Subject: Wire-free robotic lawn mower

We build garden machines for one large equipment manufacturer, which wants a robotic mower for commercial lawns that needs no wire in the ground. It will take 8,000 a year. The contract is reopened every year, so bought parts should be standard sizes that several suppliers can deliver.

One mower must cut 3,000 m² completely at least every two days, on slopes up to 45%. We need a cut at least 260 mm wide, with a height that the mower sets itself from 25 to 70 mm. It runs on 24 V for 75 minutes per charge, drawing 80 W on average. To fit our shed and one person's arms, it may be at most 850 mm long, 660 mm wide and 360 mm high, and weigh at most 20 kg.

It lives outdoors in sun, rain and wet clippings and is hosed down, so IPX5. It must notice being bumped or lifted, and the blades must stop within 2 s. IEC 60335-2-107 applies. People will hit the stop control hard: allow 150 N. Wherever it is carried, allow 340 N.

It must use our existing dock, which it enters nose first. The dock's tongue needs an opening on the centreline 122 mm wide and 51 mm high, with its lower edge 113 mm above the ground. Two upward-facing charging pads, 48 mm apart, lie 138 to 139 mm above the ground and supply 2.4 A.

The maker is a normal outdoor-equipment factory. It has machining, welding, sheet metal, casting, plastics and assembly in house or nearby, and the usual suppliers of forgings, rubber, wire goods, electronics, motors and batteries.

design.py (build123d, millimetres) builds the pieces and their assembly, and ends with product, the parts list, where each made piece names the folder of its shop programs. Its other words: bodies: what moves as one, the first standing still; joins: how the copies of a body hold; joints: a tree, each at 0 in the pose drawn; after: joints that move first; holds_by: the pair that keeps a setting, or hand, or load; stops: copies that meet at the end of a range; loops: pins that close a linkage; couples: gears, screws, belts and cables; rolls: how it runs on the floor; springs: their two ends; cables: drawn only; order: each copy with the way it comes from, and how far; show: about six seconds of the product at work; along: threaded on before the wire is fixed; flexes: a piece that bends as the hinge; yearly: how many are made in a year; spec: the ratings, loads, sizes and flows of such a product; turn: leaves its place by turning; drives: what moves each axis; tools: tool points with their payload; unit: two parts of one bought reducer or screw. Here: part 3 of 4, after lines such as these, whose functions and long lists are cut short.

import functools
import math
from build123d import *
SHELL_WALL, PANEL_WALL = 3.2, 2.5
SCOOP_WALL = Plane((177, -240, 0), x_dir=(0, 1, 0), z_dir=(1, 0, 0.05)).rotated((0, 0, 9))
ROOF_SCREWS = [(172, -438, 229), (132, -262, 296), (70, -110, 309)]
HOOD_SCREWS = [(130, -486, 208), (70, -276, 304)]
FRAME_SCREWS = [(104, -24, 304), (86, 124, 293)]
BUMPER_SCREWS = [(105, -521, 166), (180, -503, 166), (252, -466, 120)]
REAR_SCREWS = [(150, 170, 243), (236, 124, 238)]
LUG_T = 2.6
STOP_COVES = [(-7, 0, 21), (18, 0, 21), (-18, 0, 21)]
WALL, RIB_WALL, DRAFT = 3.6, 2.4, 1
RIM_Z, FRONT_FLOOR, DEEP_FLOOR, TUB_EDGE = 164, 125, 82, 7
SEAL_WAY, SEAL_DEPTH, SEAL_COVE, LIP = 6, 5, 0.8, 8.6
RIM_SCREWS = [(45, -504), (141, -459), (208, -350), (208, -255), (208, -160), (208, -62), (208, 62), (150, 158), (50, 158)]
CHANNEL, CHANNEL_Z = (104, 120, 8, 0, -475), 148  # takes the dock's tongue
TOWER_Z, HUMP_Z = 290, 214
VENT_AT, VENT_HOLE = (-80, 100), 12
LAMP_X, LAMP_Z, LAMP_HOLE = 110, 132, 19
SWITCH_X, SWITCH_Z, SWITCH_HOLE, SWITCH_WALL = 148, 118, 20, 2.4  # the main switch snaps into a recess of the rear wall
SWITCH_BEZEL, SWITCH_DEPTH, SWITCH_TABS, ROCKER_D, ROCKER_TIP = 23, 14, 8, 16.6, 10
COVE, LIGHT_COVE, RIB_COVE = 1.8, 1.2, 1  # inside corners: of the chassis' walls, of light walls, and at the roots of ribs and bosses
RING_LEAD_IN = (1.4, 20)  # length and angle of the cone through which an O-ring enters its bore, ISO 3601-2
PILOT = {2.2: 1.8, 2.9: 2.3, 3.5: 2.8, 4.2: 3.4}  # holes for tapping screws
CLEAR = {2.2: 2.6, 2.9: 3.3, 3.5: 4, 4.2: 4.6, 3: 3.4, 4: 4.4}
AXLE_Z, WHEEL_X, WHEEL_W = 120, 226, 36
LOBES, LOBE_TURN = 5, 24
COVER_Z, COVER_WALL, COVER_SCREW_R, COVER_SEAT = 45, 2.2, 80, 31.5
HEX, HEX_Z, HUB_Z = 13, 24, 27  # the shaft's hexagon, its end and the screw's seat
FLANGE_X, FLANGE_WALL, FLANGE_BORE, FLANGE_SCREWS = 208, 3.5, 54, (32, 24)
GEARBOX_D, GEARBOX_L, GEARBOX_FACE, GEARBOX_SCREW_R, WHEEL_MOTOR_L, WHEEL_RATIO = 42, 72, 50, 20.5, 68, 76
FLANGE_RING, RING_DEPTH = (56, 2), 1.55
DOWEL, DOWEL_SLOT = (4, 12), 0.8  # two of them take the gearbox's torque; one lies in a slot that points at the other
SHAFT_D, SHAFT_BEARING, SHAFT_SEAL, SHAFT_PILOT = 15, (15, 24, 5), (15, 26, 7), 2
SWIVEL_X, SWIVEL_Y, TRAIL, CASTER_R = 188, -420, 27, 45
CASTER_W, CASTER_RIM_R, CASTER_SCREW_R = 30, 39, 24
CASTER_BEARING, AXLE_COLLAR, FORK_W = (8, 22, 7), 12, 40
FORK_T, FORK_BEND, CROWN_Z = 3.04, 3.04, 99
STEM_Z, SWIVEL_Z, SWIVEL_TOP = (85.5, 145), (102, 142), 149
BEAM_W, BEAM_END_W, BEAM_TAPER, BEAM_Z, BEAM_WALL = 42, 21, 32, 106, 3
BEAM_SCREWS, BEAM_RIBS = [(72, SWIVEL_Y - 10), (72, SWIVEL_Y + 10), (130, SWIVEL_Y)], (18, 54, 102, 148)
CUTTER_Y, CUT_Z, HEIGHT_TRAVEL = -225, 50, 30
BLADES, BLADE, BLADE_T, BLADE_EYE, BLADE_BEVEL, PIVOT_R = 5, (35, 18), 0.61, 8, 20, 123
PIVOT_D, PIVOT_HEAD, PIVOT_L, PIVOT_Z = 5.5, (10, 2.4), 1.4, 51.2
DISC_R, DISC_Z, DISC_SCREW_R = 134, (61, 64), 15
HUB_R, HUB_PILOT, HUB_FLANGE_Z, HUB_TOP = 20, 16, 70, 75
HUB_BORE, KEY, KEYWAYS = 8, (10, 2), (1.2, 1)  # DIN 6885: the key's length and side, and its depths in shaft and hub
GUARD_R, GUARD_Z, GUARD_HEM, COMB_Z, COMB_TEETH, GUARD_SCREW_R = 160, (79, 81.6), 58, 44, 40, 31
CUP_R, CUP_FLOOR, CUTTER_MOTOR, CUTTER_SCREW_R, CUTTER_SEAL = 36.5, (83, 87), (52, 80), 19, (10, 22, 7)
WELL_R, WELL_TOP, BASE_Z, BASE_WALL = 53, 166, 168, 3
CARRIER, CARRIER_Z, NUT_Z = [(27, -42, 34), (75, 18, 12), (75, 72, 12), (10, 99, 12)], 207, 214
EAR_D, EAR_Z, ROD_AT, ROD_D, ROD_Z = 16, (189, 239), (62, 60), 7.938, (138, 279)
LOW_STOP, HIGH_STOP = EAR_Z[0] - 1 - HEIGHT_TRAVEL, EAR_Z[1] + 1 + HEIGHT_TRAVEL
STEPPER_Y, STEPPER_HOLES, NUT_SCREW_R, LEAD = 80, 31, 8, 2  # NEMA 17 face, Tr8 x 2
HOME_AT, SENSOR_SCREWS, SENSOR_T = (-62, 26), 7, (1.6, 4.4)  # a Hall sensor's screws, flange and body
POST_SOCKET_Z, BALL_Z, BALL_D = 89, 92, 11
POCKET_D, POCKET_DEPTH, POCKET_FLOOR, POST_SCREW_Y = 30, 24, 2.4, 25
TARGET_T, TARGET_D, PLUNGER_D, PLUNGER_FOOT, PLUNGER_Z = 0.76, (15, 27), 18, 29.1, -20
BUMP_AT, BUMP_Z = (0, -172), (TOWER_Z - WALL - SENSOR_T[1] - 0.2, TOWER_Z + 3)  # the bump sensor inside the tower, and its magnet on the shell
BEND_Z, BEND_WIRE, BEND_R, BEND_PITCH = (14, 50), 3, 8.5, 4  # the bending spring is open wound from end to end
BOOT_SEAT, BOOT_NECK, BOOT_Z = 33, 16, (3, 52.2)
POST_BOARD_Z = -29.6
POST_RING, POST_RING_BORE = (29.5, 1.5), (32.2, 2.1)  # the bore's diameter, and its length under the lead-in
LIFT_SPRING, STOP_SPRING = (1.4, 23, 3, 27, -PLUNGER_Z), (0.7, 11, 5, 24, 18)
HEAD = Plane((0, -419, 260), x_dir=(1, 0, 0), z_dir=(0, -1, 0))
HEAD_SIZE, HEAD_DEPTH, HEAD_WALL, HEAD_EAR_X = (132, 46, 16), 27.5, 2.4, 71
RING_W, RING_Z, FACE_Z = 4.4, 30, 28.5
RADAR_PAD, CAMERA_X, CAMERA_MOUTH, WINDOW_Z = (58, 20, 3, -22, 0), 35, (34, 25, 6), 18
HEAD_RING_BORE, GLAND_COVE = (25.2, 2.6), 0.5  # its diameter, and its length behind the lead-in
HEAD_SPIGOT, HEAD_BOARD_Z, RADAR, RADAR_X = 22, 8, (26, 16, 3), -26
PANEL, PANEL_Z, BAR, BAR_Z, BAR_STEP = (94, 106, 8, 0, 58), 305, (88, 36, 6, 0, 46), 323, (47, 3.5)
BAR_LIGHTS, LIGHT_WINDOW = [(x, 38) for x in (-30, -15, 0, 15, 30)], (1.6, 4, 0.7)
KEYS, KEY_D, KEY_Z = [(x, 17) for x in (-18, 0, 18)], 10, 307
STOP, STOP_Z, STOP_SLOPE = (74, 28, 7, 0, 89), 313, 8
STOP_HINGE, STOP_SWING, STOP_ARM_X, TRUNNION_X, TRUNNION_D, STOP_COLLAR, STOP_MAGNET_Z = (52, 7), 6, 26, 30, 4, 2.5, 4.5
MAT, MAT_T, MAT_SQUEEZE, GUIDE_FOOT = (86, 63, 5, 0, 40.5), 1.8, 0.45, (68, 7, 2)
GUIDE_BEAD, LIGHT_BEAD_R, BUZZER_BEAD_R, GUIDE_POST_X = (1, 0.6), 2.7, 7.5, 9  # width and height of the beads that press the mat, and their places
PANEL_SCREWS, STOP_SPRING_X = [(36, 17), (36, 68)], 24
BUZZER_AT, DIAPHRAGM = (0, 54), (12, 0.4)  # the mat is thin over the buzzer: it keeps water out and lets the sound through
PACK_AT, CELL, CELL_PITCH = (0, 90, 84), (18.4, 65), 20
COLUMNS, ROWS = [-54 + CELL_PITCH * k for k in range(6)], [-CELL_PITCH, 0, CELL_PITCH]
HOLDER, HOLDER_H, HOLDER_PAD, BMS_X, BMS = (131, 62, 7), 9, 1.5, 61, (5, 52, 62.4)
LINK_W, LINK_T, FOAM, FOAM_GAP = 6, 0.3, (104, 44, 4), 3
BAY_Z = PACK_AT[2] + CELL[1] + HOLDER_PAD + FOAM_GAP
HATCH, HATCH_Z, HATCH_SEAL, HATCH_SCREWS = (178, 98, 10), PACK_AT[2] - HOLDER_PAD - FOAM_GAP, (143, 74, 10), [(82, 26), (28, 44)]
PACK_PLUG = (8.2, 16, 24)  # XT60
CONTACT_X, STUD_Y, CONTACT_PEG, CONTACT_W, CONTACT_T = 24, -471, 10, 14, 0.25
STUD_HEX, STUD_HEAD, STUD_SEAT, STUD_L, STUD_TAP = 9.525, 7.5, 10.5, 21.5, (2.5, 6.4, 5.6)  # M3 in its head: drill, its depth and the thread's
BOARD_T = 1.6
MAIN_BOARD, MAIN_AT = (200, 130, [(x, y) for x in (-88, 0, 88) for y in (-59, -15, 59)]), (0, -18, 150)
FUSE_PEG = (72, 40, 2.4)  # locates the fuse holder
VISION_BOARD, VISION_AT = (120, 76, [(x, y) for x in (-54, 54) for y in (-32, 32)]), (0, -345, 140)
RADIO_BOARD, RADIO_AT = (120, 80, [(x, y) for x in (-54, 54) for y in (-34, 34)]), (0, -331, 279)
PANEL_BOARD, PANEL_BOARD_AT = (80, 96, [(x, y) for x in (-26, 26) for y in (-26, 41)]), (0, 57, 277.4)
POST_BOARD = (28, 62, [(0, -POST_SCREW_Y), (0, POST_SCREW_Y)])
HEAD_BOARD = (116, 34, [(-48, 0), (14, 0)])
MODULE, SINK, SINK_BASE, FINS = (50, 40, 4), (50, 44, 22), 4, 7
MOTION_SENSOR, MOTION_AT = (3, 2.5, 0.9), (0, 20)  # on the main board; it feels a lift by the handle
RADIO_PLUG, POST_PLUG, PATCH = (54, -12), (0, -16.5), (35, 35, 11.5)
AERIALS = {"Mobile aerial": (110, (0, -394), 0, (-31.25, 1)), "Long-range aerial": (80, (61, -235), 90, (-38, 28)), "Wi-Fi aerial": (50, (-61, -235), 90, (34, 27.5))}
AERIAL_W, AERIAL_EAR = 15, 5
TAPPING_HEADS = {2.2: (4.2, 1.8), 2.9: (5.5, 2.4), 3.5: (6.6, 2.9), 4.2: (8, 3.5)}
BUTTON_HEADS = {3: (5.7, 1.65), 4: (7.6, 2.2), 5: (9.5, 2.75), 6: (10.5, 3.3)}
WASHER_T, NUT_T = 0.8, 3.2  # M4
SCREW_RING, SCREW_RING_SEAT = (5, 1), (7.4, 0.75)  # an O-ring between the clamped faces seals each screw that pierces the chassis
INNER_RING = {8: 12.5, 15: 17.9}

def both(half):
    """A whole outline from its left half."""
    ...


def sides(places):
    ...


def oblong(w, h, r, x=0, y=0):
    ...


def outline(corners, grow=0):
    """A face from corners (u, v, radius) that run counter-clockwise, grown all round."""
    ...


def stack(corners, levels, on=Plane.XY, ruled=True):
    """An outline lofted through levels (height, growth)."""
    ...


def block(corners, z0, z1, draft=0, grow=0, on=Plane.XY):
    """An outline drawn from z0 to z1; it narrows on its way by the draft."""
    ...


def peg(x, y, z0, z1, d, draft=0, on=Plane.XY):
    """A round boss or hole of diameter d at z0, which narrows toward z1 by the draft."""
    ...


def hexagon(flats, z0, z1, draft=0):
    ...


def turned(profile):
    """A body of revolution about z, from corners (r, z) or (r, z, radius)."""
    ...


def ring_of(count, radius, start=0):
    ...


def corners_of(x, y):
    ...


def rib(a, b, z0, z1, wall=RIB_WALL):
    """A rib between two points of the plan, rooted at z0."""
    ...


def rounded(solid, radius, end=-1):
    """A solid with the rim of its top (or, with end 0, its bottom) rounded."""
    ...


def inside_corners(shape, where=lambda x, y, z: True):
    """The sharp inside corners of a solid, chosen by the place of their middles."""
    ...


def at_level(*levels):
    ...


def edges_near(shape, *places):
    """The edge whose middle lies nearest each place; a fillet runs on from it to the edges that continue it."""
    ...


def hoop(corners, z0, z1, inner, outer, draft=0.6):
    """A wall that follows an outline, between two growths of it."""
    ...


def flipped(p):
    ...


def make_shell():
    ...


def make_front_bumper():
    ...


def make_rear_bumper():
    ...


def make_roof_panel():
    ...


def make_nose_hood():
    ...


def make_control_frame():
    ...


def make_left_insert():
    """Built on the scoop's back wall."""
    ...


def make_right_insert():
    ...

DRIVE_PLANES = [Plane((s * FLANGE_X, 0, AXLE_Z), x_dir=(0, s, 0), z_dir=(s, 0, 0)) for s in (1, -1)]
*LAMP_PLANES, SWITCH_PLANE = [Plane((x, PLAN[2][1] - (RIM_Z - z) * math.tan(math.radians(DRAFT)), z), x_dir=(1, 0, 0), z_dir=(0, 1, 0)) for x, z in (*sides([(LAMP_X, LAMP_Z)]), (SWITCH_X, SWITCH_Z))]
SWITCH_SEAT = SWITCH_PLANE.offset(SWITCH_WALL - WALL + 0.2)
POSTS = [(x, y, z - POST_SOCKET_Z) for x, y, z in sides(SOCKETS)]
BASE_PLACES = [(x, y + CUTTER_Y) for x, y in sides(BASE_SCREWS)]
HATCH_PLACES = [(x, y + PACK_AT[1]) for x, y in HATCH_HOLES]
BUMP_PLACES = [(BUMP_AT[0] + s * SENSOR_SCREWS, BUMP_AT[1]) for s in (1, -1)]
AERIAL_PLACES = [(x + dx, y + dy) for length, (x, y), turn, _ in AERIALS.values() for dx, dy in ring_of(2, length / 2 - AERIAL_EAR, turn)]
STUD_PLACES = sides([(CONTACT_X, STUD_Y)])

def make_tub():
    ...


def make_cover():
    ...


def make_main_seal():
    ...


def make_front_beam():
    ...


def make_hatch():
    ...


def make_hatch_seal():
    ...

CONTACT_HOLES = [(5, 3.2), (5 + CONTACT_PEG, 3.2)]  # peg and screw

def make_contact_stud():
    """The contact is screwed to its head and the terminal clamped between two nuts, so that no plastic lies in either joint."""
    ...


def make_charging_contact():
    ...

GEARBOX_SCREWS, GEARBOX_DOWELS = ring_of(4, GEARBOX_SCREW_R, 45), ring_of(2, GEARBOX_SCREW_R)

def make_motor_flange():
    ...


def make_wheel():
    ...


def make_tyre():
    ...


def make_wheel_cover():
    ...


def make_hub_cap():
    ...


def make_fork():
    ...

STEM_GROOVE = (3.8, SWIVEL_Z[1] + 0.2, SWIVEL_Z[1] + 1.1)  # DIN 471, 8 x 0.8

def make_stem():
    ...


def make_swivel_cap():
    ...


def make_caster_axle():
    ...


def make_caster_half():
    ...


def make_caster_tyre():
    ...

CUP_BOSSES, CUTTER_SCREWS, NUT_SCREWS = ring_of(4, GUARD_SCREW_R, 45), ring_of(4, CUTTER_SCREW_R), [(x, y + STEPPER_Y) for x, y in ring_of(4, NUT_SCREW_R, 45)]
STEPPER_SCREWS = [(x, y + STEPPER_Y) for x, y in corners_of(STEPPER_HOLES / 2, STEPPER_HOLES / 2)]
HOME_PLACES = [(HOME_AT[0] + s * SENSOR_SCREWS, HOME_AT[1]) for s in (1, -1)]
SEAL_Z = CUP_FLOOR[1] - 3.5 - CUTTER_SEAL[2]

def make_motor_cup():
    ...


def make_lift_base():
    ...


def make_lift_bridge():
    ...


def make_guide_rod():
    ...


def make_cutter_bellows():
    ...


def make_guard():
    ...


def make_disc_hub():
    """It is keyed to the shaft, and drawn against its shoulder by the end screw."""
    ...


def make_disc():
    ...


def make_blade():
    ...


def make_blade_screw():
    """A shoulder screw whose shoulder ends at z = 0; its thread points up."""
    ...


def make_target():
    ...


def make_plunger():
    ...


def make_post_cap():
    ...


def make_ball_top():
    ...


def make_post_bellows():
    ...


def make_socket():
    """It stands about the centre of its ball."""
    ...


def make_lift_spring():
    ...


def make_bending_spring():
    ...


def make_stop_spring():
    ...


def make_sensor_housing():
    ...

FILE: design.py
def make_light_ring():
    """A light guide that reaches back toward the LEDs."""
    rim, seat = oblong(*HEAD_SIZE), FACE_Z - HEAD_WALL
    with BuildPart() as ring:
        add([stack(rim, [(HEAD_DEPTH, -1), (RING_Z - 0.8, -1.04), (RING_Z, -1.9)]), block(rim, HEAD_DEPTH, 14, DRAFT, -2.05)])
        add([stack(rim, [(seat, -1 - RING_W), (RING_Z - 0.8, -0.9 - RING_W), (RING_Z, -0.2 - RING_W)]), block(rim, seat, 14, -8, -2.2 - RING_W)], mode=Mode.SUBTRACT)
    return ring.part


def make_sensor_face():
    mouth, back = oblong(*CAMERA_MOUTH, CAMERA_X), FACE_Z - HEAD_WALL
    funnel = lambda grow, z0, z1: Solid.make_loft([Plane.XY.offset(z) * outline(corners, grow).outer_wire() for z, corners in ((z0, oblong(16, 14, 4, CAMERA_X)), (z1, mouth))], ruled=True)
    with BuildPart() as face:
        add([block(oblong(*HEAD_SIZE), back, FACE_Z, DRAFT, -1.05 - RING_W), block(oblong(*RADAR_PAD), FACE_Z, FACE_Z + 1.2, 30), funnel(0.9, WINDOW_Z, back)])
        add([funnel(-0.4, WINDOW_Z + 1.8, FACE_Z), block(oblong(*RADAR_PAD), back, back + 1.2, 30, -1)], mode=Mode.SUBTRACT)
        add(peg(CAMERA_X, 0, WINDOW_Z, WINDOW_Z + 1.8, 9, -20), mode=Mode.SUBTRACT)
    return face.part


# ---- Console; heights from the top of its tower


def make_control_panel():
    deck, top, mat = PANEL_Z - TOWER_Z, BAR_Z - TOWER_Z, MAT_T - MAT_SQUEEZE
    (step_y, drop), (hinge_y, hinge_z), (width, length, r, _, y) = BAR_STEP, STOP_HINGE, STOP
    step = lambda grow: block([(step_y, top - drop, 1), (step_y + 30, top - drop, 0), (step_y + 30, top + 2, 0), (step_y - 2, top + 2, 0)], -50, 50, grow=grow, on=Plane.YZ)
    with BuildPart() as panel:
        add([rounded(block(oblong(*PANEL), 0, deck, 2), 2.5), rounded(block(oblong(*BAR), deck - 1, top, 14), 3) - step(0)])
        fillet(inside_corners(panel.part, at_level(deck)), RIB_COVE)
        add(rounded(block(oblong(*PANEL), 0, deck - PANEL_WALL, 2, -PANEL_WALL), LIGHT_COVE), mode=Mode.SUBTRACT)
        add(block(oblong(*BAR[:2], BAR[2] + 2.5, *BAR[3:]), deck - 4, top - 4, 14, -2.2) - step(PANEL_WALL), mode=Mode.SUBTRACT)
        fillet(inside_corners(panel.part, at_level(top - 4, top - drop - PANEL_WALL)), RIB_COVE)
        add([block(oblong(LIGHT_WINDOW[0], 15, 0.7, x, y - 5), top - 2, top + 1, -4) for x, y in BAR_LIGHTS], mode=Mode.SUBTRACT)
        add([block(oblong(*LIGHT_WINDOW, x, y), top - 4, top - 2) for x, y in BAR_LIGHTS], mode=Mode.SUBTRACT)
        add([hoop(oblong(58, 16, 4, 0, KEYS[0][1]), deck - 1, mat, -1.6, 0)] + [peg(x, y, mat, deck - 1, 6.8, -0.6) for x, y in sides(PANEL_SCREWS)])
        add([block(oblong(2.8, 10, 0, s * TRUNNION_X, hinge_y), top - drop - 1, hinge_z - TRUNNION_D / 2, 0.6) for s in (1, -1)])
        add([block(oblong(TRUNNION_D + 0.2, 2 * TRUNNION_D, TRUNNION_D / 2, hinge_y, hinge_z + 0.1 - TRUNNION_D / 2), s * TRUNNION_X - 2, s * TRUNNION_X + 2, on=Plane.YZ) for s in (1, -1)], mode=Mode.SUBTRACT)
        add([peg(x, y, mat, deck - 2, PILOT[3.5], 0.6) for x, y in sides(PANEL_SCREWS)], mode=Mode.SUBTRACT)
        add([peg(x, y, deck, deck - PANEL_WALL, KEY_D + 0.8, DRAFT) for x, y in KEYS] + [block(oblong(width, length + 1.2, r, 0, y + 0.6), deck, deck - PANEL_WALL, DRAFT, 0.3)], mode=Mode.SUBTRACT)
    return panel.part


def make_light_guide():
    """It stands between the bar's roof and the mat, and its beads press the mat round the holes over the LEDs and the buzzer."""
    seat, roof, (width, length, r), half = MAT_T - MAT_SQUEEZE, BAR_Z - TOWER_Z - 4, LIGHT_WINDOW, GUIDE_BEAD[0] / 2
    foot, low_roof, buzzer, row = seat + GUIDE_BEAD[1], BAR_Z - TOWER_Z - BAR_STEP[1] - PANEL_WALL, Pos(BUZZER_AT), BAR_LIGHTS[0][1]
    bead = lambda at: turned([(at - half, seat), (at + half, seat), (at + half + 0.1, foot), (at - half - 0.1, foot)])
    with BuildPart() as guide:
        add(block(oblong(*GUIDE_FOOT, 0, row), foot, foot + 2.4, 2))
        add([block(oblong(width + 1.8, length + 1.8, r, x, y), foot + 2, roof, DRAFT) for x, y in BAR_LIGHTS])
        add([block(oblong(width, length, r, x, y), roof, roof + 3.5, DRAFT, -0.1) for x, y in BAR_LIGHTS])
        add([rib((0, row), BUZZER_AT, foot, foot + 2, 6), buzzer * peg(0, 0, foot, foot + 5, 2 * BUZZER_BEAD_R + RIB_WALL, DRAFT)])
        add([buzzer * peg(s * GUIDE_POST_X, 0, foot, low_roof, 4.4, DRAFT) for s in (1, -1)])
        add(buzzer * peg(0, 0, foot, foot + 5, 2 * BUZZER_BEAD_R - RIB_WALL, -DRAFT), mode=Mode.SUBTRACT)
        add([Pos(at) * bead(LIGHT_BEAD_R) for at in BAR_LIGHTS] + [buzzer * bead(BUZZER_BEAD_R)])
    return guide.part


def make_keypad():
    top = KEY_Z - TOWER_Z
    key = turned([(0, 2.6), (2, 2.6), (2.2, top - 2.5), (KEY_D / 2 - 1.2, top - 2.5), (KEY_D / 2 - 1.2, 3.6), (KEY_D / 2 + 0.2, 1), (KEY_D / 2 + 1, 1), (KEY_D / 2, 3.6), (KEY_D / 2 - 0.2, top, 1), (0, top)])
    with BuildPart() as keypad:
        add(block(oblong(*MAT), 0, MAT_T, 2))
        add([peg(x, y, 0, MAT_T, KEY_D + 0.6, 8) for x, y in KEYS] + [peg(x, y, 0, MAT_T, 3.6) for x, y in sides(PANEL_SCREWS)], mode=Mode.SUBTRACT)
        add([block(oblong(3.4, 8.4, 1, s * TRUNNION_X, STOP_HINGE[0]), 0, MAT_T) for s in (1, -1)], mode=Mode.SUBTRACT)
        add([peg(x, y, 0, MAT_T, GUIDE_FOOT[1] / 2) for x, y in BAR_LIGHTS] + [peg(*BUZZER_AT, 0, MAT_T - DIAPHRAGM[1], DIAPHRAGM[0], 8)], mode=Mode.SUBTRACT)
        add([Pos(x, y) * key for x, y in KEYS])
    return keypad.part


def make_stop_button():
    plan, collar, seat = oblong(*STOP[:3]), PANEL_Z - TOWER_Z - PANEL_WALL, STOP_SPRING[4]
    (hinge_y, hinge_z), r = (STOP_HINGE[0] - STOP[4], STOP_HINGE[1]), TRUNNION_D / 2
    face = Plane((0, 0, STOP_Z - TOWER_Z)).rotated((-STOP_SLOPE, 0, 0))
    sole = Plane((0, hinge_y, hinge_z)).rotated((STOP_SWING, 0, 0)).offset(-hinge_z)  # lies on the cover when the flap is down
    root, trunnion = -STOP[1] / 2 - STOP_COLLAR, turned([(0, STOP_ARM_X - 1.2), (r, STOP_ARM_X - 1), (r, TRUNNION_X + 1.8), (0, TRUNNION_X + 2)])
    arm = block(both([(1.8, hinge_y - r - 1, 0), (1.8, 1 - STOP[1] / 2, 0)]), collar, hinge_z - r - 1, DRAFT)
    arm &= block([(hinge_y - 5, 0, 0), (0, 0, 0), (0, collar, 0), (root, collar, 0), (hinge_y + 2 * r, hinge_z, 0), (hinge_y - 5, hinge_z, 0)], -5, 5, on=Plane.YZ)
    with BuildPart() as button:
        add([rounded(block(plan, collar, 40, DRAFT).split(face, Keep.BOTTOM), 3), block(plan, collar, 0, DRAFT), block(plan, collar, collar - 2, 2, STOP_COLLAR)])
        fillet(inside_corners(button.part, at_level(collar - 2)), RIB_COVE)
        add([Pos(s * STOP_ARM_X) * arm for s in (1, -1)])
        add([Pos(0, hinge_y, hinge_z) * Rot(Y=s * 90) * trunnion for s in (1, -1)])
        add(rounded(block(plan, 0, 40, 0.6, -2.2).split(face.offset(-2.4), Keep.BOTTOM), LIGHT_COVE), mode=Mode.SUBTRACT)
        add([peg(x, 0, seat + 4.5, z, d, DRAFT).split(face.offset(-1), Keep.BOTTOM) for x, z, d in ((0, STOP_MAGNET_Z, 13.6), *sides([(STOP_SPRING_X, seat, 11.4), (STOP_SPRING_X, seat - 4, 9)]))])
        fillet(edges_near(button.part, *STOP_COVES), RIB_COVE)
        add([peg(0, 0, 0, STOP_MAGNET_Z + 3, 10.1), peg(0, 0, 0, seat + 2, 8.8, DRAFT)] + [peg(x, 0, seat - 4, seat + 2, 6, DRAFT) for x in (STOP_SPRING_X, -STOP_SPRING_X)], mode=Mode.SUBTRACT)
        split(bisect_by=sole)
    return button.part


# ---- Battery and boards

GAPS = [(x + CELL_PITCH / 2, y + CELL_PITCH / 2) for x in COLUMNS[:-1] for y in ROWS[:-1]]

def make_cell_holder():
    edges = [(x + CELL_PITCH / 2, s * 27.8) for x in COLUMNS[:-1] for s in (1, -1)] + [(x, s * CELL_PITCH / 2) for x in (COLUMNS[0] - 8, COLUMNS[-1] + 8) for s in (1, -1)]
    with BuildPart() as holder:
        add(block(oblong(*HOLDER), HOLDER_H, 0, 0.6))
        add([peg(x, y, 0, HOLDER_H, CELL[0] + 0.1, -DRAFT) for x in COLUMNS for y in ROWS], mode=Mode.SUBTRACT)
        add([peg(x, y, 0, -HOLDER_PAD, 13.4, 2) for x, y in GAPS])
        add([peg(x, y, HOLDER_H, 0.4, 7, 0.6) for x, y in GAPS] + [peg(x, y, HOLDER_H, 1.4, 3.6, 0.6) for x, y in edges], mode=Mode.SUBTRACT)
        add([block(oblong(BMS[0], BMS[1], 0, BMS_X), (CELL[1] - BMS[2]) / 2, HOLDER_H, -0.6, 0.1), block(oblong(PACK_PLUG[0] + 4.6, PACK_PLUG[1] + 12, 1, BMS_X + 2), 0, 2, DRAFT)], mode=Mode.SUBTRACT)
    return holder.part


LINK_OUTLINE, END_LINK_OUTLINE = oblong(CELL_PITCH + LINK_W, 2 * CELL_PITCH + LINK_W, 1), oblong(LINK_W, 2 * CELL_PITCH + 14, 1)
LINK_WINDOWS = [oblong(CELL_PITCH - LINK_W, CELL_PITCH - LINK_W, 2, 0, s * CELL_PITCH / 2) for s in (1, -1)]


def make_cell_link():
    with BuildPart() as link:
        add(block(LINK_OUTLINE, 0, LINK_T))
        add([block(window, 0, LINK_T) for window in LINK_WINDOWS], mode=Mode.SUBTRACT)
    return link.part


def make_end_link():
    with BuildPart() as link:
        add(block(END_LINK_OUTLINE, 0, LINK_T))
    return link.part


def make_foam_pad():
    with BuildPart() as pad:
        add(block(oblong(*FOAM[:2], 4), 0, FOAM[2]))
    return pad.part


def bare_board(board, hole, corner=3):
    width, length, holes = board
    with BuildPart() as laminate:
        with BuildSketch():
            RectangleRounded(width, length, corner)
            with Locations(*holes):
                Circle(hole / 2, mode=Mode.SUBTRACT)
        extrude(amount=BOARD_T)
    return laminate.part


def make_main_board():
    x, y, d = FUSE_PEG
    with BuildPart() as laminate:
        add(bare_board(MAIN_BOARD, CLEAR[3.5]))
        with Locations((x, y)):
            Hole(d / 2)
    return laminate.part


def make_vision_board():
    return bare_board(VISION_BOARD, CLEAR[3.5])


def make_radio_board():
    return bare_board(RADIO_BOARD, CLEAR[2.9])


def make_panel_board():
    return bare_board(PANEL_BOARD, CLEAR[2.9])


def make_post_board():
    return bare_board(POST_BOARD, CLEAR[3.5])


def make_head_board():
    return bare_board(HEAD_BOARD, CLEAR[2.2], 10)


def sink_section():
    """Corners (y, z) of the heat sink's extrusion."""
    _, width, height = SINK
    pitch = (width - 2.4) / (FINS - 1)
    fins = [(pitch * (FINS // 2 - k) + dy, z) for k in range(FINS) for dy, z in ((1.2, SINK_BASE), (0.7, height), (-0.7, height), (-1.2, SINK_BASE))]
    return [(-width / 2, 0), (width / 2, 0), *fins]


def make_heat_sink():
    with BuildPart() as sink:
        with BuildSketch(Plane.YZ):
            Polygon(*sink_section(), align=None)
        extrude(amount=SINK[0] / 2, both=True)
    return sink.part


# ---- Bought parts


def make_turned(profile):
    with BuildPart() as part:
        add(turned(profile))
    return part.part


def make_ring(bore, outside, height):
    return make_turned([(bore / 2, 0), (outside / 2, 0), (outside / 2, height), (bore / 2, height)])


def make_puck(diameter, height):
    return make_turned([(0, 0), (diameter / 2, 0), (diameter / 2, height), (0, height)])


def make_slab(width, length, height):
    with BuildPart() as slab:
        Box(width, length, height, align=(Align.CENTER, Align.CENTER, Align.MIN))
    return slab.part


def make_tapping_screw(d, length):
    head, height = TAPPING_HEADS[d]
    with BuildPart() as screw:
        add(turned([(0, -length), (0.1 * d, -length), (d / 2, 0.8 * d - length), (d / 2, 0), (head / 2, 0), (head / 2, height, height / 2), (0, height)]))
        add(hexagon(0.7 * d, height, height * 0.4), mode=Mode.SUBTRACT)
    return screw.part


def make_button_screw(d, length):
    head, height = BUTTON_HEADS[d]
    with BuildPart() as screw:
        add(turned([(0, -length), (0.4 * d, -length), (d / 2, 0.1 * d - length), (d / 2, 0), (head / 2, 0), (head / 2, height, height * 0.85), (0, height)]))
        add(hexagon(0.63 * d, height, height * 0.3), mode=Mode.SUBTRACT)
    return screw.part


def make_dowel():
    r, length = DOWEL[0] / 2, DOWEL[1]
    return make_turned([(0, 0), (r - 0.4, 0), (r, 0.4), (r, length - 0.4), (r - 0.4, length), (0, length)])


def make_key():
    with BuildPart() as key:
        with BuildSketch():
            SlotOverall(*KEY)
        extrude(amount=KEY[1])
        chamfer(key.faces().filter_by(Plane.XY).edges(), 0.2)
    return key.part


def make_nut(d, flats, height):
    with BuildPart() as nut:
        add(hexagon(flats, 0, height))
        Hole(d / 2)
    return nut.part


def make_insert():
    return make_turned([(2, -6), (2.5, -6), (2.5, 0), (2, 0)])


def make_lock_nut(d, flats, hexagon_height, height):
    with BuildPart() as nut:
        add([hexagon(flats, 0, hexagon_height), peg(0, 0, hexagon_height, height, 0.94 * flats, 20)])
        Hole(d / 2)
    return nut.part


def make_inner_ring(bearing):
    return make_ring(bearing[0], INNER_RING[bearing[0]], bearing[2])


def make_outer_ring(bearing):
    bore, outside, width = bearing
    race, land = INNER_RING[bore] / 2 + 0.05, outside / 2 - 1.4
    return make_turned([(land, 0), (outside / 2, 0), (outside / 2, width), (land, width), (land, width - 0.3), (race, width - 0.3), (race, 0.3), (land, 0.3)])


def make_o_ring(bore, cord):
    with BuildPart() as ring:
        Torus((bore + cord) / 2, cord / 2)
    return ring.part


def make_shaft_seal(size, dust_lip=False):
    """Its open side lies up."""
    r, room, w = size[0] / 2, (size[1] - size[0]) / 2, size[2]
    case = [(0.93, 0), (1, 0.1), (1, 0.9), (0.93, 1), (0.76, 1), (0.72, 0.95), (0.72, 0.28)]
    lip = [(0.3, 0.28), (0.25, 0.42), (0.3, 0.56), (0.4, 0.6), (0.4, 0.76), (0.36, 0.88), (0.3, 0.95), (0.23, 0.95), (0, 0.72), (0.205, 0.28), *[(0.21, 0.18), (0, 0.1), (0, 0.04)] * dust_lip, (0.22, 0)]
    return make_turned([(r + a * room, b * w) for a, b in case] + [(r + a * w, b * w) for a, b in lip])


def make_bush():
    return make_turned([(4, -9), (4.55, -9), (5, -8.2), (5, 0), (7.5, 0), (7.5, 1), (4.3, 1), (4, 0.7)])


def make_circlip():
    groove = STEM_GROOVE[0]
    with BuildPart() as clip:
        with BuildSketch():
            with Locations((0, 0.3)):
                Circle(groove + 1.2)
            with Locations((0, -groove - 0.6)):
                Rectangle(6.6, 4.2)
            Circle(groove, mode=Mode.SUBTRACT)
            Rectangle(1.8, 10, align=(Align.CENTER, Align.MAX), mode=Mode.SUBTRACT)
            with Locations((2.1, -5.3), (-2.1, -5.3)):
                Circle(0.6, mode=Mode.SUBTRACT)
        extrude(amount=0.8)
    return clip.part


def make_ring_terminal():
    with BuildPart() as terminal:
        with BuildSketch():
            Circle(4.25)
            with Locations((4, 0)):
                Rectangle(8, 3.4)
            Circle(2.15, mode=Mode.SUBTRACT)
        extrude(amount=0.8)
        add(peg(0, 2, 7, 17, 4.6, on=Plane.YZ) - peg(0, 2, 9, 17, 2.8, on=Plane.YZ))
    return terminal.part


def make_gearbox():
    """The case and ring gear round three planetary stages; its face lies at z = 0."""
    r, pilot = GEARBOX_D / 2, SHAFT_BEARING[1] / 2 - 0.02
    with BuildPart() as case:
        add(turned([(4, -GEARBOX_L), (r, -GEARBOX_L), (r, -9), (GEARBOX_FACE / 2, -9), (GEARBOX_FACE / 2, 0), (pilot, 0), (pilot, SHAFT_PILOT), (10.5, SHAFT_PILOT), (10.5, 1),
                    (SHAFT_D / 2 + 0.03, 1), (SHAFT_D / 2 + 0.03, -14), (r - 3.5, -14), (r - 3.5, 4 - GEARBOX_L), (4, 4 - GEARBOX_L)]))
        add([peg(x, y, 0, -8, 4) for x, y in GEARBOX_SCREWS] + [peg(x, y, 0, -DOWEL[1] / 2, DOWEL[0]) for x, y in GEARBOX_DOWELS], mode=Mode.SUBTRACT)
    return case.part


SHAFT_END = WHEEL_X + HEX_Z - FLANGE_X


def make_gearbox_output():
    back = 4.1 - GEARBOX_L
    with BuildPart() as output:
        add([peg(0, 0, -14.1, SHAFT_END - 20, SHAFT_D), hexagon(HEX, SHAFT_END - 20, SHAFT_END) & turned([(0, 0), (7.5, 0), (7.5, SHAFT_END - 1), (6.5, SHAFT_END), (0, SHAFT_END)])])
        for top in (-14.1, -32, -50):
            add([peg(0, 0, top, top - 4, 33), peg(0, 0, top, back, 8)] + [peg(x, y, top, max(top - 16, back), 12.6) for x, y in ring_of(3, 10.6, top * 2)])
        add(peg(0, 0, SHAFT_END, SHAFT_END - 14, 6), mode=Mode.SUBTRACT)
    return output.part


def make_stator(diameter, length, shaft, pilot=0):
    """A brushless motor's case with its windings and bearings, from its face at z = 0 up."""
    r, bore, nose = diameter / 2, shaft / 2 + 0.03, -2 if pilot else 0
    front = [(bore, nose), (pilot / 2, nose), (pilot / 2, 0)] if pilot else [(bore, 0)]
    return make_turned([*front, (r, 0), (r, length, 2), (0, length), (0, length - 3), (bore, length - 3), (bore, length - 11), (r / 2 + 0.5, length - 11), (r / 2 + 0.5, 10), (bore, 10)])


def make_rotor(diameter, length, shaft, reach):
    return make_turned([(0, -reach), (shaft / 2, -reach), (shaft / 2, 10.1), (diameter / 4, 10.1), (diameter / 4, length - 11.1), (shaft / 2, length - 11.1), (shaft / 2, length - 4), (0, length - 4)])


def make_cutter_stator():
    with BuildPart() as stator:
        add(make_stator(*CUTTER_MOTOR, CUTTER_SEAL[0], CUTTER_SEAL[1]))
        add([peg(x, y, 0, 8, 4) for x, y in CUTTER_SCREWS], mode=Mode.SUBTRACT)
    return stator.part


KEY_SEAT = Plane((HUB_BORE / 2 - KEYWAYS[0], 0, (DISC_Z[0] + HUB_TOP) / 2), x_dir=(0, 0, 1), z_dir=(1, 0, 0))
SHAFT_TAP = (DISC_Z[0] + 0.5 - CUP_FLOOR[1], 11)  # the shaft's end, and the depth of its M4 thread


def make_cutter_rotor():
    floor, (end, tapped), r = CUP_FLOOR[1], SHAFT_TAP, HUB_BORE / 2
    with BuildPart() as rotor:
        add(make_rotor(*CUTTER_MOTOR, CUTTER_SEAL[0], floor - HUB_TOP))
        add(turned([(0, end + tapped), (2, end + tapped), (2, end), (r - 0.4, end), (r, end + 0.4), (r, HUB_TOP - floor), (0, HUB_TOP - floor)]))
        with BuildSketch(KEY_SEAT.shift_origin(KEY_SEAT.origin - Vector(0, 0, floor))):
            SlotOverall(*KEY)
        extrude(amount=KEY[1], mode=Mode.SUBTRACT)
    return rotor.part


STEPPER_SIDE, STEPPER_L, SCREW_L = 42.3, 34, 100


def stepper_slice(z0, z1):
    side = STEPPER_SIDE / 2
    return block([(*tuple(Vector(x, y).rotate(Axis.Z, 90 * k))[:2], 0) for k in range(4) for x, y in ((side, side - 4.5), (side - 4.5, side))], z0, z1)


def make_stepper():
    with BuildPart() as stepper:
        add([stepper_slice(0, -STEPPER_L), peg(0, 0, 0, 2, 22)])
        add([peg(0, 0, 2, -7, 8.06)] + [peg(x, y - STEPPER_Y, 0, -4.5, 3) for x, y in STEPPER_SCREWS], mode=Mode.SUBTRACT)
        add(block(oblong(16, 12, 0, 0, STEPPER_SIDE / 2), 3 - STEPPER_L, 8 - STEPPER_L), mode=Mode.SUBTRACT)
    return stepper.part


def make_lead_screw():
    return make_turned([(0, -6.8), (4, -6.8), (4, SCREW_L - 0.8), (3.2, SCREW_L), (0, SCREW_L)])


def make_lead_nut():
    with BuildPart() as nut:
        add(turned([(4, -1.5), (5.1, -1.5), (5.1, 0), (11, 0), (11, 3.5), (5.1, 3.5), (5.1, 13.5), (4, 13.5)]))
        with PolarLocations(NUT_SCREW_R, 4, 45):
            Hole(1.75)
    return nut.part


def make_hall_sensor():
    flange, body = SENSOR_T
    with BuildPart() as sensor:
        add([block(oblong(2 * SENSOR_SCREWS + 7, 9, 3), 0, flange), block(oblong(7, 9, 1), 0, body)])
        add([peg(s * SENSOR_SCREWS, 0, 0, flange, CLEAR[2.2]) for s in (1, -1)], mode=Mode.SUBTRACT)
    return sensor.part


def make_grommet_part(hole, dome_height, body):
    """A lamp or vent in a rubber collar that snaps into a hole in the wall; the wall's outer face lies at z = 0."""
    r = hole / 2
    return make_turned([(0, -body), (r - 2, -body), (r - 2, -WALL - 3), (r - 0.5, -WALL - 3), (r + 1.1, -WALL - 0.8), (r + 1.1, -WALL), (r + 0.35, -WALL), (r + 0.35, 0),
                        (r + 3.5, 0), (r + 3.5, 2), (r, 2.4), (r - 1, dome_height, 2), (0, dome_height)])


def make_switch_body():
    """The wall's face lies at z = 0; two wings snap behind it."""
    r, back = SWITCH_HOLE / 2 - 0.05, -SWITCH_WALL - 0.05
    wings = turned([(r - 1, 3 - SWITCH_DEPTH), (r - 0.2, 3 - SWITCH_DEPTH), (r + 0.7, back - 0.4), (r + 0.7, back), (r - 1, back)])
    with BuildPart() as body:
        add(turned([(0, -SWITCH_DEPTH), (r, -SWITCH_DEPTH), (r, 0), (SWITCH_BEZEL / 2, 0), (SWITCH_BEZEL / 2, 2, 1), (0, 2)]))
        add([wings & block(oblong(SWITCH_BEZEL, 5, 0), -SWITCH_DEPTH, 0)] + [block(oblong(4.8, 0.8, 0, 0, y), -SWITCH_DEPTH, -SWITCH_DEPTH - SWITCH_TABS) for y in (3.5, -3.5)])
        Sphere(ROCKER_D / 2 + 0.2, mode=Mode.SUBTRACT)
    return body.part


def make_switch_rocker():
    r, rise = ROCKER_D / 2, ROCKER_D * math.tan(math.radians(ROCKER_TIP))
    with BuildPart() as rocker:
        Sphere(r)
        add(block([(-ROCKER_D, -r / 2, 0), (ROCKER_D, -r / 2, 0), (ROCKER_D, 1.8 + rise, 0), (0, 1.8, 0), (-ROCKER_D, 1.8 + rise, 0)], -ROCKER_D, ROCKER_D, on=Plane.YZ), mode=Mode.INTERSECT)
    return rocker.part


def make_aerial(length):
    return bare_board((length, AERIAL_W, ring_of(2, length / 2 - AERIAL_EAR)), CLEAR[2.2])


def make_cell():
    r, length = CELL[0] / 2, CELL[1]
    return make_turned([(0, 0), (r - 0.4, 0), (r, 0.5), (r, length - 1.7), (r - 0.4, length - 1.2), (3.3, length - 1.2), (3.3, length), (0, length)])


def make_camera():
    with BuildPart() as camera:
        add([block(oblong(8.5, 8.5, 0), 0, 3.5), peg(0, 0, 3.5, 6.5, 7)])
    return camera.part


# ---- Where the copies lie

OVER = Rot(X=180)
CUTTER = Pos(0, CUTTER_Y)
PACK = Pos(PACK_AT)
DRIVES = [side.location for side in DRIVE_PLANES]
WHEELS = [drive * Pos(Z=WHEEL_X - FLANGE_X) * Rot(Z=turn) for drive, turn in zip(DRIVES, (LOBE_TURN, 180 - LOBE_TURN))]
SWIVELS = [Pos(x, SWIVEL_Y) for x in (SWIVEL_X, -SWIVEL_X)]
CASTERS = [swivel * Plane((0, -TRAIL, CASTER_R), x_dir=(0, 1, 0), z_dir=(1, 0, 0)).location for swivel in SWIVELS]
CASTER_SIDES = [caster * side for caster in CASTERS for side in (Location(), OVER)]
SWIVEL_BEARINGS = [swivel * Pos(Z=z) for swivel in SWIVELS for z in (SWIVEL_Z[0], SWIVEL_Z[1] - CASTER_BEARING[2])]
PIVOTS = [CUTTER * Rot(Z=360 * k / BLADES) * Pos(PIVOT_R) for k in range(BLADES)]
RODS = [CUTTER * Pos(x, y) for x, y in sides([ROD_AT])]
STEPPER = CUTTER * Pos(0, STEPPER_Y, BASE_Z)
SEATS = [Pos(post) for post in POSTS]
STUDS = [Pos(x, y, CHANNEL_Z) * Rot(Z=90) for x, y in STUD_PLACES]
TERMINAL_Z = STUD_SEAT + WASHER_T + NUT_T
HEAD_PARTS = HEAD.location * Pos(Z=HEAD_BOARD_Z + BOARD_T)
CHIP = Pos(VISION_AT) * Pos(Z=BOARD_T)
CONSOLE_TOP, BUTTON = Pos(Z=TOWER_Z), Pos(0, STOP[4], TOWER_Z)
AERIAL_SEATS = [Pos(*at, BUMP_Z[0]) * Rot(Z=turn) for _, at, turn, _ in AERIALS.values()]
RIGHT_WALL = Plane(flipped(SCOOP_WALL.origin), x_dir=-flipped(SCOOP_WALL.x_dir), z_dir=flipped(SCOOP_WALL.z_dir))
END_OVER = Pos(Z=CELL[1]) * OVER
BMS_Z = [PACK_AT[2] + (CELL[1] + s * BMS[2]) / 2 for s in (-1, 1)]
CELLS = [PACK * Pos(x, y) * (END_OVER if k % 2 else Location()) for k, x in enumerate(COLUMNS) for y in ROWS]
LINKS = [PACK * Pos(x + CELL_PITCH / 2, 0, CELL[1] if k % 2 else -LINK_T) for k, x in enumerate(COLUMNS[:-1])]


def heads_up(places, z, frame=Location()):
    return [frame * Pos(x, y, z) for x, y in places]


def heads_down(places, z, frame=Location()):
    return [place * OVER for place in heads_up(places, z, frame)]


def under_seats(places, thickness):
    return [Pos(x, y, z - thickness) * OVER for x, y, z in sides(places)]


GEARBOX_SEATS = [place for drive in DRIVES for place in heads_up(GEARBOX_SCREWS, FLANGE_WALL, drive)]
MOTOR_SEATS = heads_down(CUTTER_SCREWS, CUP_FLOOR[0], CUTTER)


if __name__ == "__main__":
    screw_42x16, screw_35x13, screw_35x9, screw_29x9, screw_22x6 = (make_tapping_screw(*size) for size in ((4.2, 16), (3.5, 13), (3.5, 9.5), (2.9, 9.5), (2.2, 6.5)))
    screw_m3x5, screw_m3x6, screw_m4x8, screw_m4x10, screw_m5x10, screw_m6x16 = (make_button_screw(*size) for size in ((3, 5), (3, 6), (4, 8), (4, 10), (5, 10), (6, 16)))
    inner_608, outer_608, magnet, cell, bush = make_inner_ring(CASTER_BEARING), make_outer_ring(CASTER_BEARING), make_puck(10, 3), make_cell(), make_bush()
    washer_m4, screw_ring, hall_sensor = make_ring(4.3, 9, WASHER_T), make_o_ring(*SCREW_RING), make_hall_sensor()
    mobile_aerial, long_range_aerial, wifi_aerial = (make_aerial(length) for length, *_ in AERIALS.values())
    wheel, tyre, wheel_cover, flange, caster_half, holder, link, blade = make_wheel(), make_tyre(), make_wheel_cover(), make_motor_flange(), make_caster_half(), make_cell_holder(), make_cell_link(), make_blade()
    assembly = Compound(children=[
        Location() * make_tub(),  # Tub-1
        Location() * make_cover(),  # Cover-1
        Pos(Z=RIM_Z - SEAL_DEPTH) * make_main_seal(),  # Main seal-1
        *[place * screw_42x16 for place in heads_up(sides(RIM_SCREWS), RIM_Z + WALL)],  # Cover screw
        Pos(*VENT_AT, HUMP_Z) * make_grommet_part(VENT_HOLE, 5, 8),  # Vent-1
        *[lamp.location * Rot(X=-DRAFT) * make_grommet_part(LAMP_HOLE, 7, 20) for lamp in LAMP_PLANES],  # Tail lamp
        *[stud * OVER * Pos(-CONTACT_HOLES[1][0]) * make_charging_contact() for stud in STUDS],  # Charging contact
        *[stud * OVER * Pos(Z=CONTACT_T) * screw_m3x5 for stud in STUDS],  # Contact screw
        *[stud * make_contact_stud() for stud in STUDS],  # Contact stud
        *[stud * Pos(Z=STUD_HEAD + SCREW_RING_SEAT[1] / 2) * screw_ring for stud in STUDS],  # Stud ring
        *[stud * Pos(Z=STUD_SEAT) * washer_m4 for stud in STUDS],  # Stud washer
        *[stud * Pos(Z=STUD_SEAT + WASHER_T) * make_nut(4, 7, NUT_T) for stud in STUDS],  # Inner nut
        *[stud * Pos(Z=TERMINAL_Z) * make_ring_terminal() for stud in STUDS],  # Ring terminal
        *[stud * Pos(Z=TERMINAL_Z + 0.8) * make_lock_nut(4, 7, NUT_T, 5) for stud in STUDS],  # Stud nut
        SWITCH_SEAT.location * make_switch_body(),  # Main switch-1
        SWITCH_SEAT.location * Rot(X=ROCKER_TIP) * make_switch_rocker(),  # Switch rocker-1

        *[drive * flange for drive in DRIVES],  # Motor flange
        *[drive * Pos(Z=-RING_DEPTH / 2) * make_o_ring(*FLANGE_RING) for drive in DRIVES],  # Flange ring
        *[place * screw_42x16 for drive in DRIVES for place in heads_up(corners_of(*FLANGE_SCREWS), FLANGE_WALL, drive)],  # Flange screw
        *[drive * make_gearbox() for drive in DRIVES],  # Gearbox
        *[place * Pos(Z=FLANGE_X - WHEEL_X) * make_gearbox_output() for place in WHEELS],  # Gearbox output
        *[drive * Pos(Z=-GEARBOX_L) * OVER * make_stator(GEARBOX_D, WHEEL_MOTOR_L, 5) for drive in DRIVES],  # Wheel stator
        *[drive * Pos(Z=-GEARBOX_L) * OVER * make_rotor(GEARBOX_D, WHEEL_MOTOR_L, 5, 3.5) for drive in DRIVES],  # Wheel rotor
        *[place * make_dowel() for drive in DRIVES for place in heads_up(GEARBOX_DOWELS, -DOWEL[1] / 2, drive)],  # Gearbox dowel
        *[place * screw_ring for drive in DRIVES for place in heads_up(GEARBOX_SCREWS, SCREW_RING_SEAT[1] / 2, drive)],  # Gearbox ring
        *[place * washer_m4 for place in GEARBOX_SEATS],  # Gearbox washer
        *[place * Pos(Z=WASHER_T) * screw_m4x10 for place in GEARBOX_SEATS],  # Gearbox screw
        *[drive * Pos(Z=SHAFT_PILOT) * make_inner_ring(SHAFT_BEARING) for drive in DRIVES],  # Axle inner ring
        *[drive * Pos(Z=SHAFT_PILOT) * make_outer_ring(SHAFT_BEARING) for drive in DRIVES],  # Axle outer ring
        *[drive * Pos(Z=SHAFT_PILOT + SHAFT_BEARING[2] + 1.5) * make_shaft_seal(SHAFT_SEAL) for drive in DRIVES],  # Axle seal
        *[place * wheel for place in WHEELS],  # Wheel
        *[place * tyre for place in WHEELS],  # Tyre
        *[place * wheel_cover for place in WHEELS],  # Wheel cover
        *[place * screw_35x9 for frame in WHEELS for place in heads_down(ring_of(LOBES, COVER_SCREW_R), COVER_SEAT - 2.5, frame)],  # Wheel cover screw
        *[place * Pos(Z=HUB_Z) * make_ring(6.4, 12, 1.6) for place in WHEELS],  # Wheel washer
        *[place * Pos(Z=HUB_Z + 1.6) * screw_m6x16 for place in WHEELS],  # Wheel screw
        *[place * Pos(Z=COVER_Z) * make_hub_cap() for place in WHEELS],  # Hub cap

        Location() * make_front_beam(),  # Front beam-1
        *[place * screw_42x16 for place in heads_down(sides(BEAM_SCREWS), FRONT_FLOOR - BEAM_WALL)],  # Beam screw
        *[place * inner_608 for place in SWIVEL_BEARINGS],  # Swivel inner ring
        *[place * outer_608 for place in SWIVEL_BEARINGS],  # Swivel outer ring
        *[swivel * make_stem() for swivel in SWIVELS],  # Stem
        *[swivel * Pos(Z=STEM_GROOVE[1] + 0.05) * make_circlip() for swivel in SWIVELS],  # Stem clip
        *[swivel * Pos(Z=SWIVEL_TOP) * make_swivel_cap() for swivel in SWIVELS],  # Swivel cap
        *[swivel * make_fork() for swivel in SWIVELS],  # Fork
        *[swivel * Pos(Z=CROWN_Z - FORK_T) * OVER * make_lock_nut(8, 13, 6.8, 9.2) for swivel in SWIVELS],  # Stem nut
        *[caster * make_caster_axle() for caster in CASTERS],  # Caster axle
        *[side * Pos(Z=FORK_W / 2 + FORK_T) * screw_m5x10 for side in CASTER_SIDES],  # Axle screw
        *[side * Pos(Z=AXLE_COLLAR / 2) * inner_608 for side in CASTER_SIDES],  # Caster inner ring
        *[side * Pos(Z=AXLE_COLLAR / 2) * outer_608 for side in CASTER_SIDES],  # Caster outer ring
        *[side * caster_half for side in CASTER_SIDES],  # Caster half
        *[caster * make_caster_tyre() for caster in CASTERS],  # Caster tyre
        *[place * screw_35x13 for caster in CASTERS for place in heads_up(ring_of(3, CASTER_SCREW_R, 90), 3, caster)],  # Caster screw

        CUTTER * make_cutter_bellows(),  # Cutter bellows-1
        CUTTER * make_lift_base(),  # Lift base-1
        *[place * screw_42x16 for place in heads_up(BASE_PLACES, BASE_Z + BASE_WALL)],  # Base screw
        STEPPER * make_stepper(),  # Lift motor-1
        STEPPER * make_lead_screw(),  # Lead screw-1
        CUTTER * Pos(0, STEPPER_Y, NUT_Z) * make_lead_nut(),  # Lead nut-1
        *[place * screw_m3x6 for place in heads_up(STEPPER_SCREWS, BASE_Z + BASE_WALL, CUTTER)],  # Lift motor screw
        *[place * screw_29x9 for place in heads_up(NUT_SCREWS, NUT_Z + 3.5, CUTTER)],  # Nut screw
        *[rod * Pos(Z=sum(ROD_Z) / 2) * make_guide_rod() for rod in RODS],  # Guide rod
        *[rod * end * screw_m4x10 for rod in RODS for end in (Pos(Z=ROD_Z[0] - 3) * OVER, Pos(Z=ROD_Z[1] + 3))],  # Rod screw
        CUTTER * Pos(0, ROD_AT[1], HIGH_STOP) * make_lift_bridge(),  # Lift bridge-1
        CUTTER * Pos(*HOME_AT, BASE_Z + BASE_WALL) * hall_sensor,  # Home switch-1
        *[place * screw_22x6 for place in heads_up(HOME_PLACES, BASE_Z + BASE_WALL + SENSOR_T[0], CUTTER)],  # Home screw
        CUTTER * make_motor_cup(),  # Motor cup-1
        *[rod * end * bush for rod in RODS for end in (Pos(Z=EAR_Z[0]) * OVER, Pos(Z=EAR_Z[1]))],  # Guide bush
        CUTTER * Pos(*HOME_AT, CARRIER_Z) * magnet,  # Home magnet-1
        CUTTER * Pos(Z=CUP_FLOOR[1]) * make_cutter_stator(),  # Cutter stator-1
        CUTTER * Pos(Z=CUP_FLOOR[1]) * make_cutter_rotor(),  # Cutter rotor-1
        *[place * screw_ring for place in heads_up(CUTTER_SCREWS, CUP_FLOOR[1] - SCREW_RING_SEAT[1] / 2, CUTTER)],  # Cutter motor ring
        *[place * washer_m4 for place in MOTOR_SEATS],  # Cutter motor washer
        *[place * Pos(Z=WASHER_T) * screw_m4x10 for place in MOTOR_SEATS],  # Cutter motor screw
        CUTTER * Pos(Z=SEAL_Z + CUTTER_SEAL[2]) * OVER * make_shaft_seal(CUTTER_SEAL, dust_lip=True),  # Cutter seal-1
        CUTTER * make_guard(),  # Guard-1
        *[place * screw_35x13 for place in heads_down(CUP_BOSSES, GUARD_Z[0], CUTTER)],  # Guard screw
        CUTTER * make_disc_hub(),  # Disc hub-1
        CUTTER * KEY_SEAT.location * make_key(),  # Hub key-1
        CUTTER * Pos(Z=DISC_Z[0]) * OVER * make_ring(4.3, 12, 1),  # Hub washer-1
        CUTTER * Pos(Z=DISC_Z[0] - 1) * OVER * screw_m4x10,  # Hub screw-1
        CUTTER * make_disc(),  # Disc-1
        *[place * screw_m4x8 for place in heads_down(ring_of(3, DISC_SCREW_R, 60), DISC_Z[0], CUTTER)],  # Disc screw
        *[pivot * Pos(Z=PIVOT_Z) * OVER * make_insert() for pivot in PIVOTS],  # Pivot insert
        *[pivot * Pos(Z=CUT_Z) * blade for pivot in PIVOTS],  # Blade
        *[pivot * Pos(Z=PIVOT_Z) * make_blade_screw() for pivot in PIVOTS],  # Blade screw

        *[place * cell for place in CELLS],  # Cell
        *[PACK * end * holder for end in (Location(), END_OVER)],  # Cell holder
        *[place * link for place in LINKS],  # Cell link
        *[PACK * Pos(x, 0, CELL[1]) * make_end_link() for x in (COLUMNS[0], COLUMNS[-1])],  # End link
        Pos(BMS_X, PACK_AT[1], BMS_Z[0]) * make_slab(*BMS),  # Protection board-1
        Pos(BMS_X, PACK_AT[1], BMS_Z[1]) * make_slab(*PACK_PLUG),  # Battery plug-1
        *[Pos(-4, PACK_AT[1], z) * make_foam_pad() for z in (HATCH_Z, BAY_Z - FOAM[2])],  # Foam pad
        Pos(0, PACK_AT[1], HATCH_Z) * make_hatch(),  # Hatch-1
        Pos(0, PACK_AT[1], HATCH_Z) * make_hatch_seal(),  # Hatch seal-1
        *[place * screw_42x16 for place in heads_down(HATCH_PLACES, HATCH_Z - 3)],  # Hatch screw

        Pos(MAIN_AT) * make_main_board(),  # Main board-1
        Pos(MAIN_AT) * Pos(*MOTION_AT, BOARD_T) * make_slab(*MOTION_SENSOR),  # Motion sensor-1
        *[place * screw_35x9 for place in heads_up(MAIN_BOARD[2], BOARD_T, Pos(MAIN_AT))],  # Main board screw
        Pos(VISION_AT) * make_vision_board(),  # Vision board-1
        *[place * screw_35x9 for place in heads_up(VISION_BOARD[2], BOARD_T, Pos(VISION_AT))],  # Vision board screw
        CHIP * make_slab(*MODULE),  # Vision module-1
        CHIP * Pos(Z=MODULE[2]) * make_heat_sink(),  # Heat sink-1
        Pos(RADIO_AT) * Rot(Y=180) * make_radio_board(),  # Radio board-1
        *[place * screw_29x9 for place in heads_down(RADIO_BOARD[2], -BOARD_T, Pos(RADIO_AT))],  # Radio board screw
        Pos(RADIO_AT) * make_slab(*PATCH),  # Patch antenna-1
        AERIAL_SEATS[0] * mobile_aerial,  # Mobile aerial-1
        AERIAL_SEATS[1] * long_range_aerial,  # Long-range aerial-1
        AERIAL_SEATS[2] * wifi_aerial,  # Wi-Fi aerial-1
        *[place * screw_22x6 for place in heads_down(AERIAL_PLACES, BUMP_Z[0])],  # Aerial screw
        Pos(PANEL_BOARD_AT) * make_panel_board(),  # Panel board-1
        *[place * screw_29x9 for place in heads_down(PANEL_BOARD[2], 0, Pos(PANEL_BOARD_AT))],  # Panel board screw
        *[seat * Pos(Z=POST_BOARD_Z + BOARD_T) * Rot(Y=180) * make_post_board() for seat in SEATS],  # Post board
        *[place * screw_35x9 for seat in SEATS for place in heads_down(POST_BOARD[2], POST_BOARD_Z, seat)],  # Post board screw

        HEAD.location * make_sensor_housing(),  # Sensor housing-1
        HEAD.location * Pos(Z=-RING_LEAD_IN[0] - HEAD_RING_BORE[1] / 2) * make_o_ring(HEAD_SPIGOT, 2),  # Head ring-1
        *[place * screw_35x9 for place in heads_up(sides([(HEAD_EAR_X, 0)]), HEAD_WALL, HEAD.location)],  # Head screw
        HEAD.location * Pos(Z=HEAD_BOARD_Z) * make_head_board(),  # Head board-1
        *[place * screw_22x6 for place in heads_up(HEAD_BOARD[2], 0, HEAD_PARTS)],  # Head board screw
        HEAD_PARTS * Pos(CAMERA_X) * make_camera(),  # Camera-1
        HEAD_PARTS * Pos(RADAR_X) * make_slab(*RADAR),  # Radar-1
        HEAD.location * make_light_ring(),  # Light ring-1
        HEAD.location * make_sensor_face(),  # Sensor face-1
        HEAD.location * Pos(CAMERA_X, 0, WINDOW_Z - 1) * make_puck(13, 1),  # Camera window-1

        CONSOLE_TOP * make_keypad(),  # Keypad-1
        CONSOLE_TOP * make_light_guide(),  # Light guide-1
        CONSOLE_TOP * make_control_panel(),  # Control panel-1
        *[place * screw_35x13 for place in heads_down(sides(PANEL_SCREWS), -WALL, CONSOLE_TOP)],  # Control panel screw
        BUTTON * make_stop_button(),  # Stop button-1

        BUTTON * Pos(Z=STOP_MAGNET_Z) * magnet,  # Stop magnet-1
        *[BUTTON * Pos(x) * make_stop_spring() for x in (STOP_SPRING_X, -STOP_SPRING_X)],  # Stop spring

        *[seat * Pos(Z=-POCKET_DEPTH) * make_target() for seat in SEATS],  # Target
        *[seat * make_plunger() for seat in SEATS],  # Plunger
        *[seat * Pos(Z=PLUNGER_Z) * make_lift_spring() for seat in SEATS],  # Lift spring
        *[seat * make_post_cap() for seat in SEATS],  # Post cap
        *[seat * Pos(Z=-RING_LEAD_IN[0] - POST_RING_BORE[1] / 2) * make_o_ring(*POST_RING) for seat in SEATS],  # Post ring
        *[place * screw_35x13 for seat in SEATS for place in heads_up(POST_BOARD[2], BOOT_Z[0], seat)],  # Post screw
        *[seat * Pos(Z=BEND_Z[0]) * make_bending_spring() for seat in SEATS],  # Bending spring
        *[seat * make_ball_top() for seat in SEATS],  # Ball top
        *[seat * make_post_bellows() for seat in SEATS],  # Post bellows
        *[seat * Pos(Z=BALL_Z) * make_socket() for seat in SEATS],  # Socket
        Pos(*BUMP_AT, BUMP_Z[0]) * hall_sensor,  # Bump sensor-1
        *[place * screw_22x6 for place in heads_down(BUMP_PLACES, BUMP_Z[0])],  # Bump sensor screw
        Pos(*BUMP_AT, BUMP_Z[1]) * magnet,  # Bump magnet-1

        Location() * make_shell(),  # Shell-1
        Location() * make_front_bumper(),  # Front bumper-1
        Location() * make_rear_bumper(),  # Rear bumper-1
        Location() * make_roof_panel(),  # Roof panel-1
        Location() * make_nose_hood(),  # Nose hood-1
        Location() * make_control_frame(),  # Control frame-1
        SCOOP_WALL.location * make_left_insert(),  # Left insert-1
        RIGHT_WALL.location * make_right_insert(),  # Right insert-1
        *[place * screw_35x9 for place in under_seats(ROOF_SCREWS + HOOD_SCREWS + FRAME_SCREWS, 2.5)],  # Trim screw
        *[place * screw_42x16 for place in under_seats(BUMPER_SCREWS + REAR_SCREWS, LUG_T)],  # Bumper screw
    ])


# ---- The product

UP, DOWN, AHEAD, BACK = [0, 0, 1], [0, 0, -1], [0, -1, 0], [0, 1, 0]
OUT, SIDE = {1: [1, 0, 0], 2: [-1, 0, 0]}, {1: "left", 2: "right"}
GREY, RED, BLACK, DARK = "#565b60 plastic", "#d8202c plastic", "#18191b plastic", "#34373b plastic"
GEAR_MOTOR = "brushless motor with planetary gearbox 42, 24 V 45 W, 76:1, Hall sensors"
SEALED_BEARING = "ball bearing 608-2RS, 8 x 22 x 7"
DISC_MOTOR = "brushless motor 52 x 80, 24 V 100 W, 3000 rpm, Hall sensors and winding thermistor, stainless shaft"
MAIN_SWITCH = "round rocker switch, hole 20, on-off, 10 A 250 V, sealed IP65"
LIFT_MOTOR = "stepper motor NEMA 17 with lead screw Tr8 x 2 and nut, 1.3 A, 120 N"


def some(name, count, group=1):
    """The group-th lot of count copies."""
    return [f"{name}-{(group - 1) * count + k + 1}" for k in range(count)]


def each(names, k=1):
    return [f"{name}-{k}" for name in names.split(", ")]


def thread(male, d, pitch, start, end):
    return {"male": male, "d": d, "pitch": pitch, "from": list(start), "to": list(end)}


def made(names, material, finish, **words):
    return {name: {"folder": name.lower().replace(" ", "_"), "material": material, "finish": finish, **words} for name in names.split(", ")}


def bought(names, what, **words):
    return {name: {"bought": what, **words} for name in names.split(", ")}


def unit(names, what, material, finish, grams, **words):
    return bought(names, what, material=material, finish=finish, grams=grams, **words)


def put(copies, way=None, travel=30):
    copies = copies if isinstance(copies, list) else [copies]
    return {"put": copies, "from": way, "travel": travel} if way else {"put": copies}


def group(name, *steps):
    return {"group": name, "steps": list(steps)}


def against(way):
    return [-c for c in way]


def drive_steps(k):
    out, inward = OUT[k], against(OUT[k])
    return [group(f"gear motor {k}", put(each("Gearbox, Gearbox output, Wheel stator, Wheel rotor", k)), put(some("Gearbox dowel", 2, k), out)),
            group(f"drive {k}", put(f"Motor flange-{k}"), put(each("Axle outer ring, Axle inner ring", k), inward), put(some("Gearbox ring", 4, k), inward), put(f"@gear motor {k}", inward, 60),
                  put(some("Gearbox washer", 4, k), out), put(some("Gearbox screw", 4, k), out), put(f"Axle seal-{k}", out, 45), put(f"Flange ring-{k}", inward, 160)),
            put(f"@drive {k}", out, 160), put(some("Flange screw", 4, k), out)]
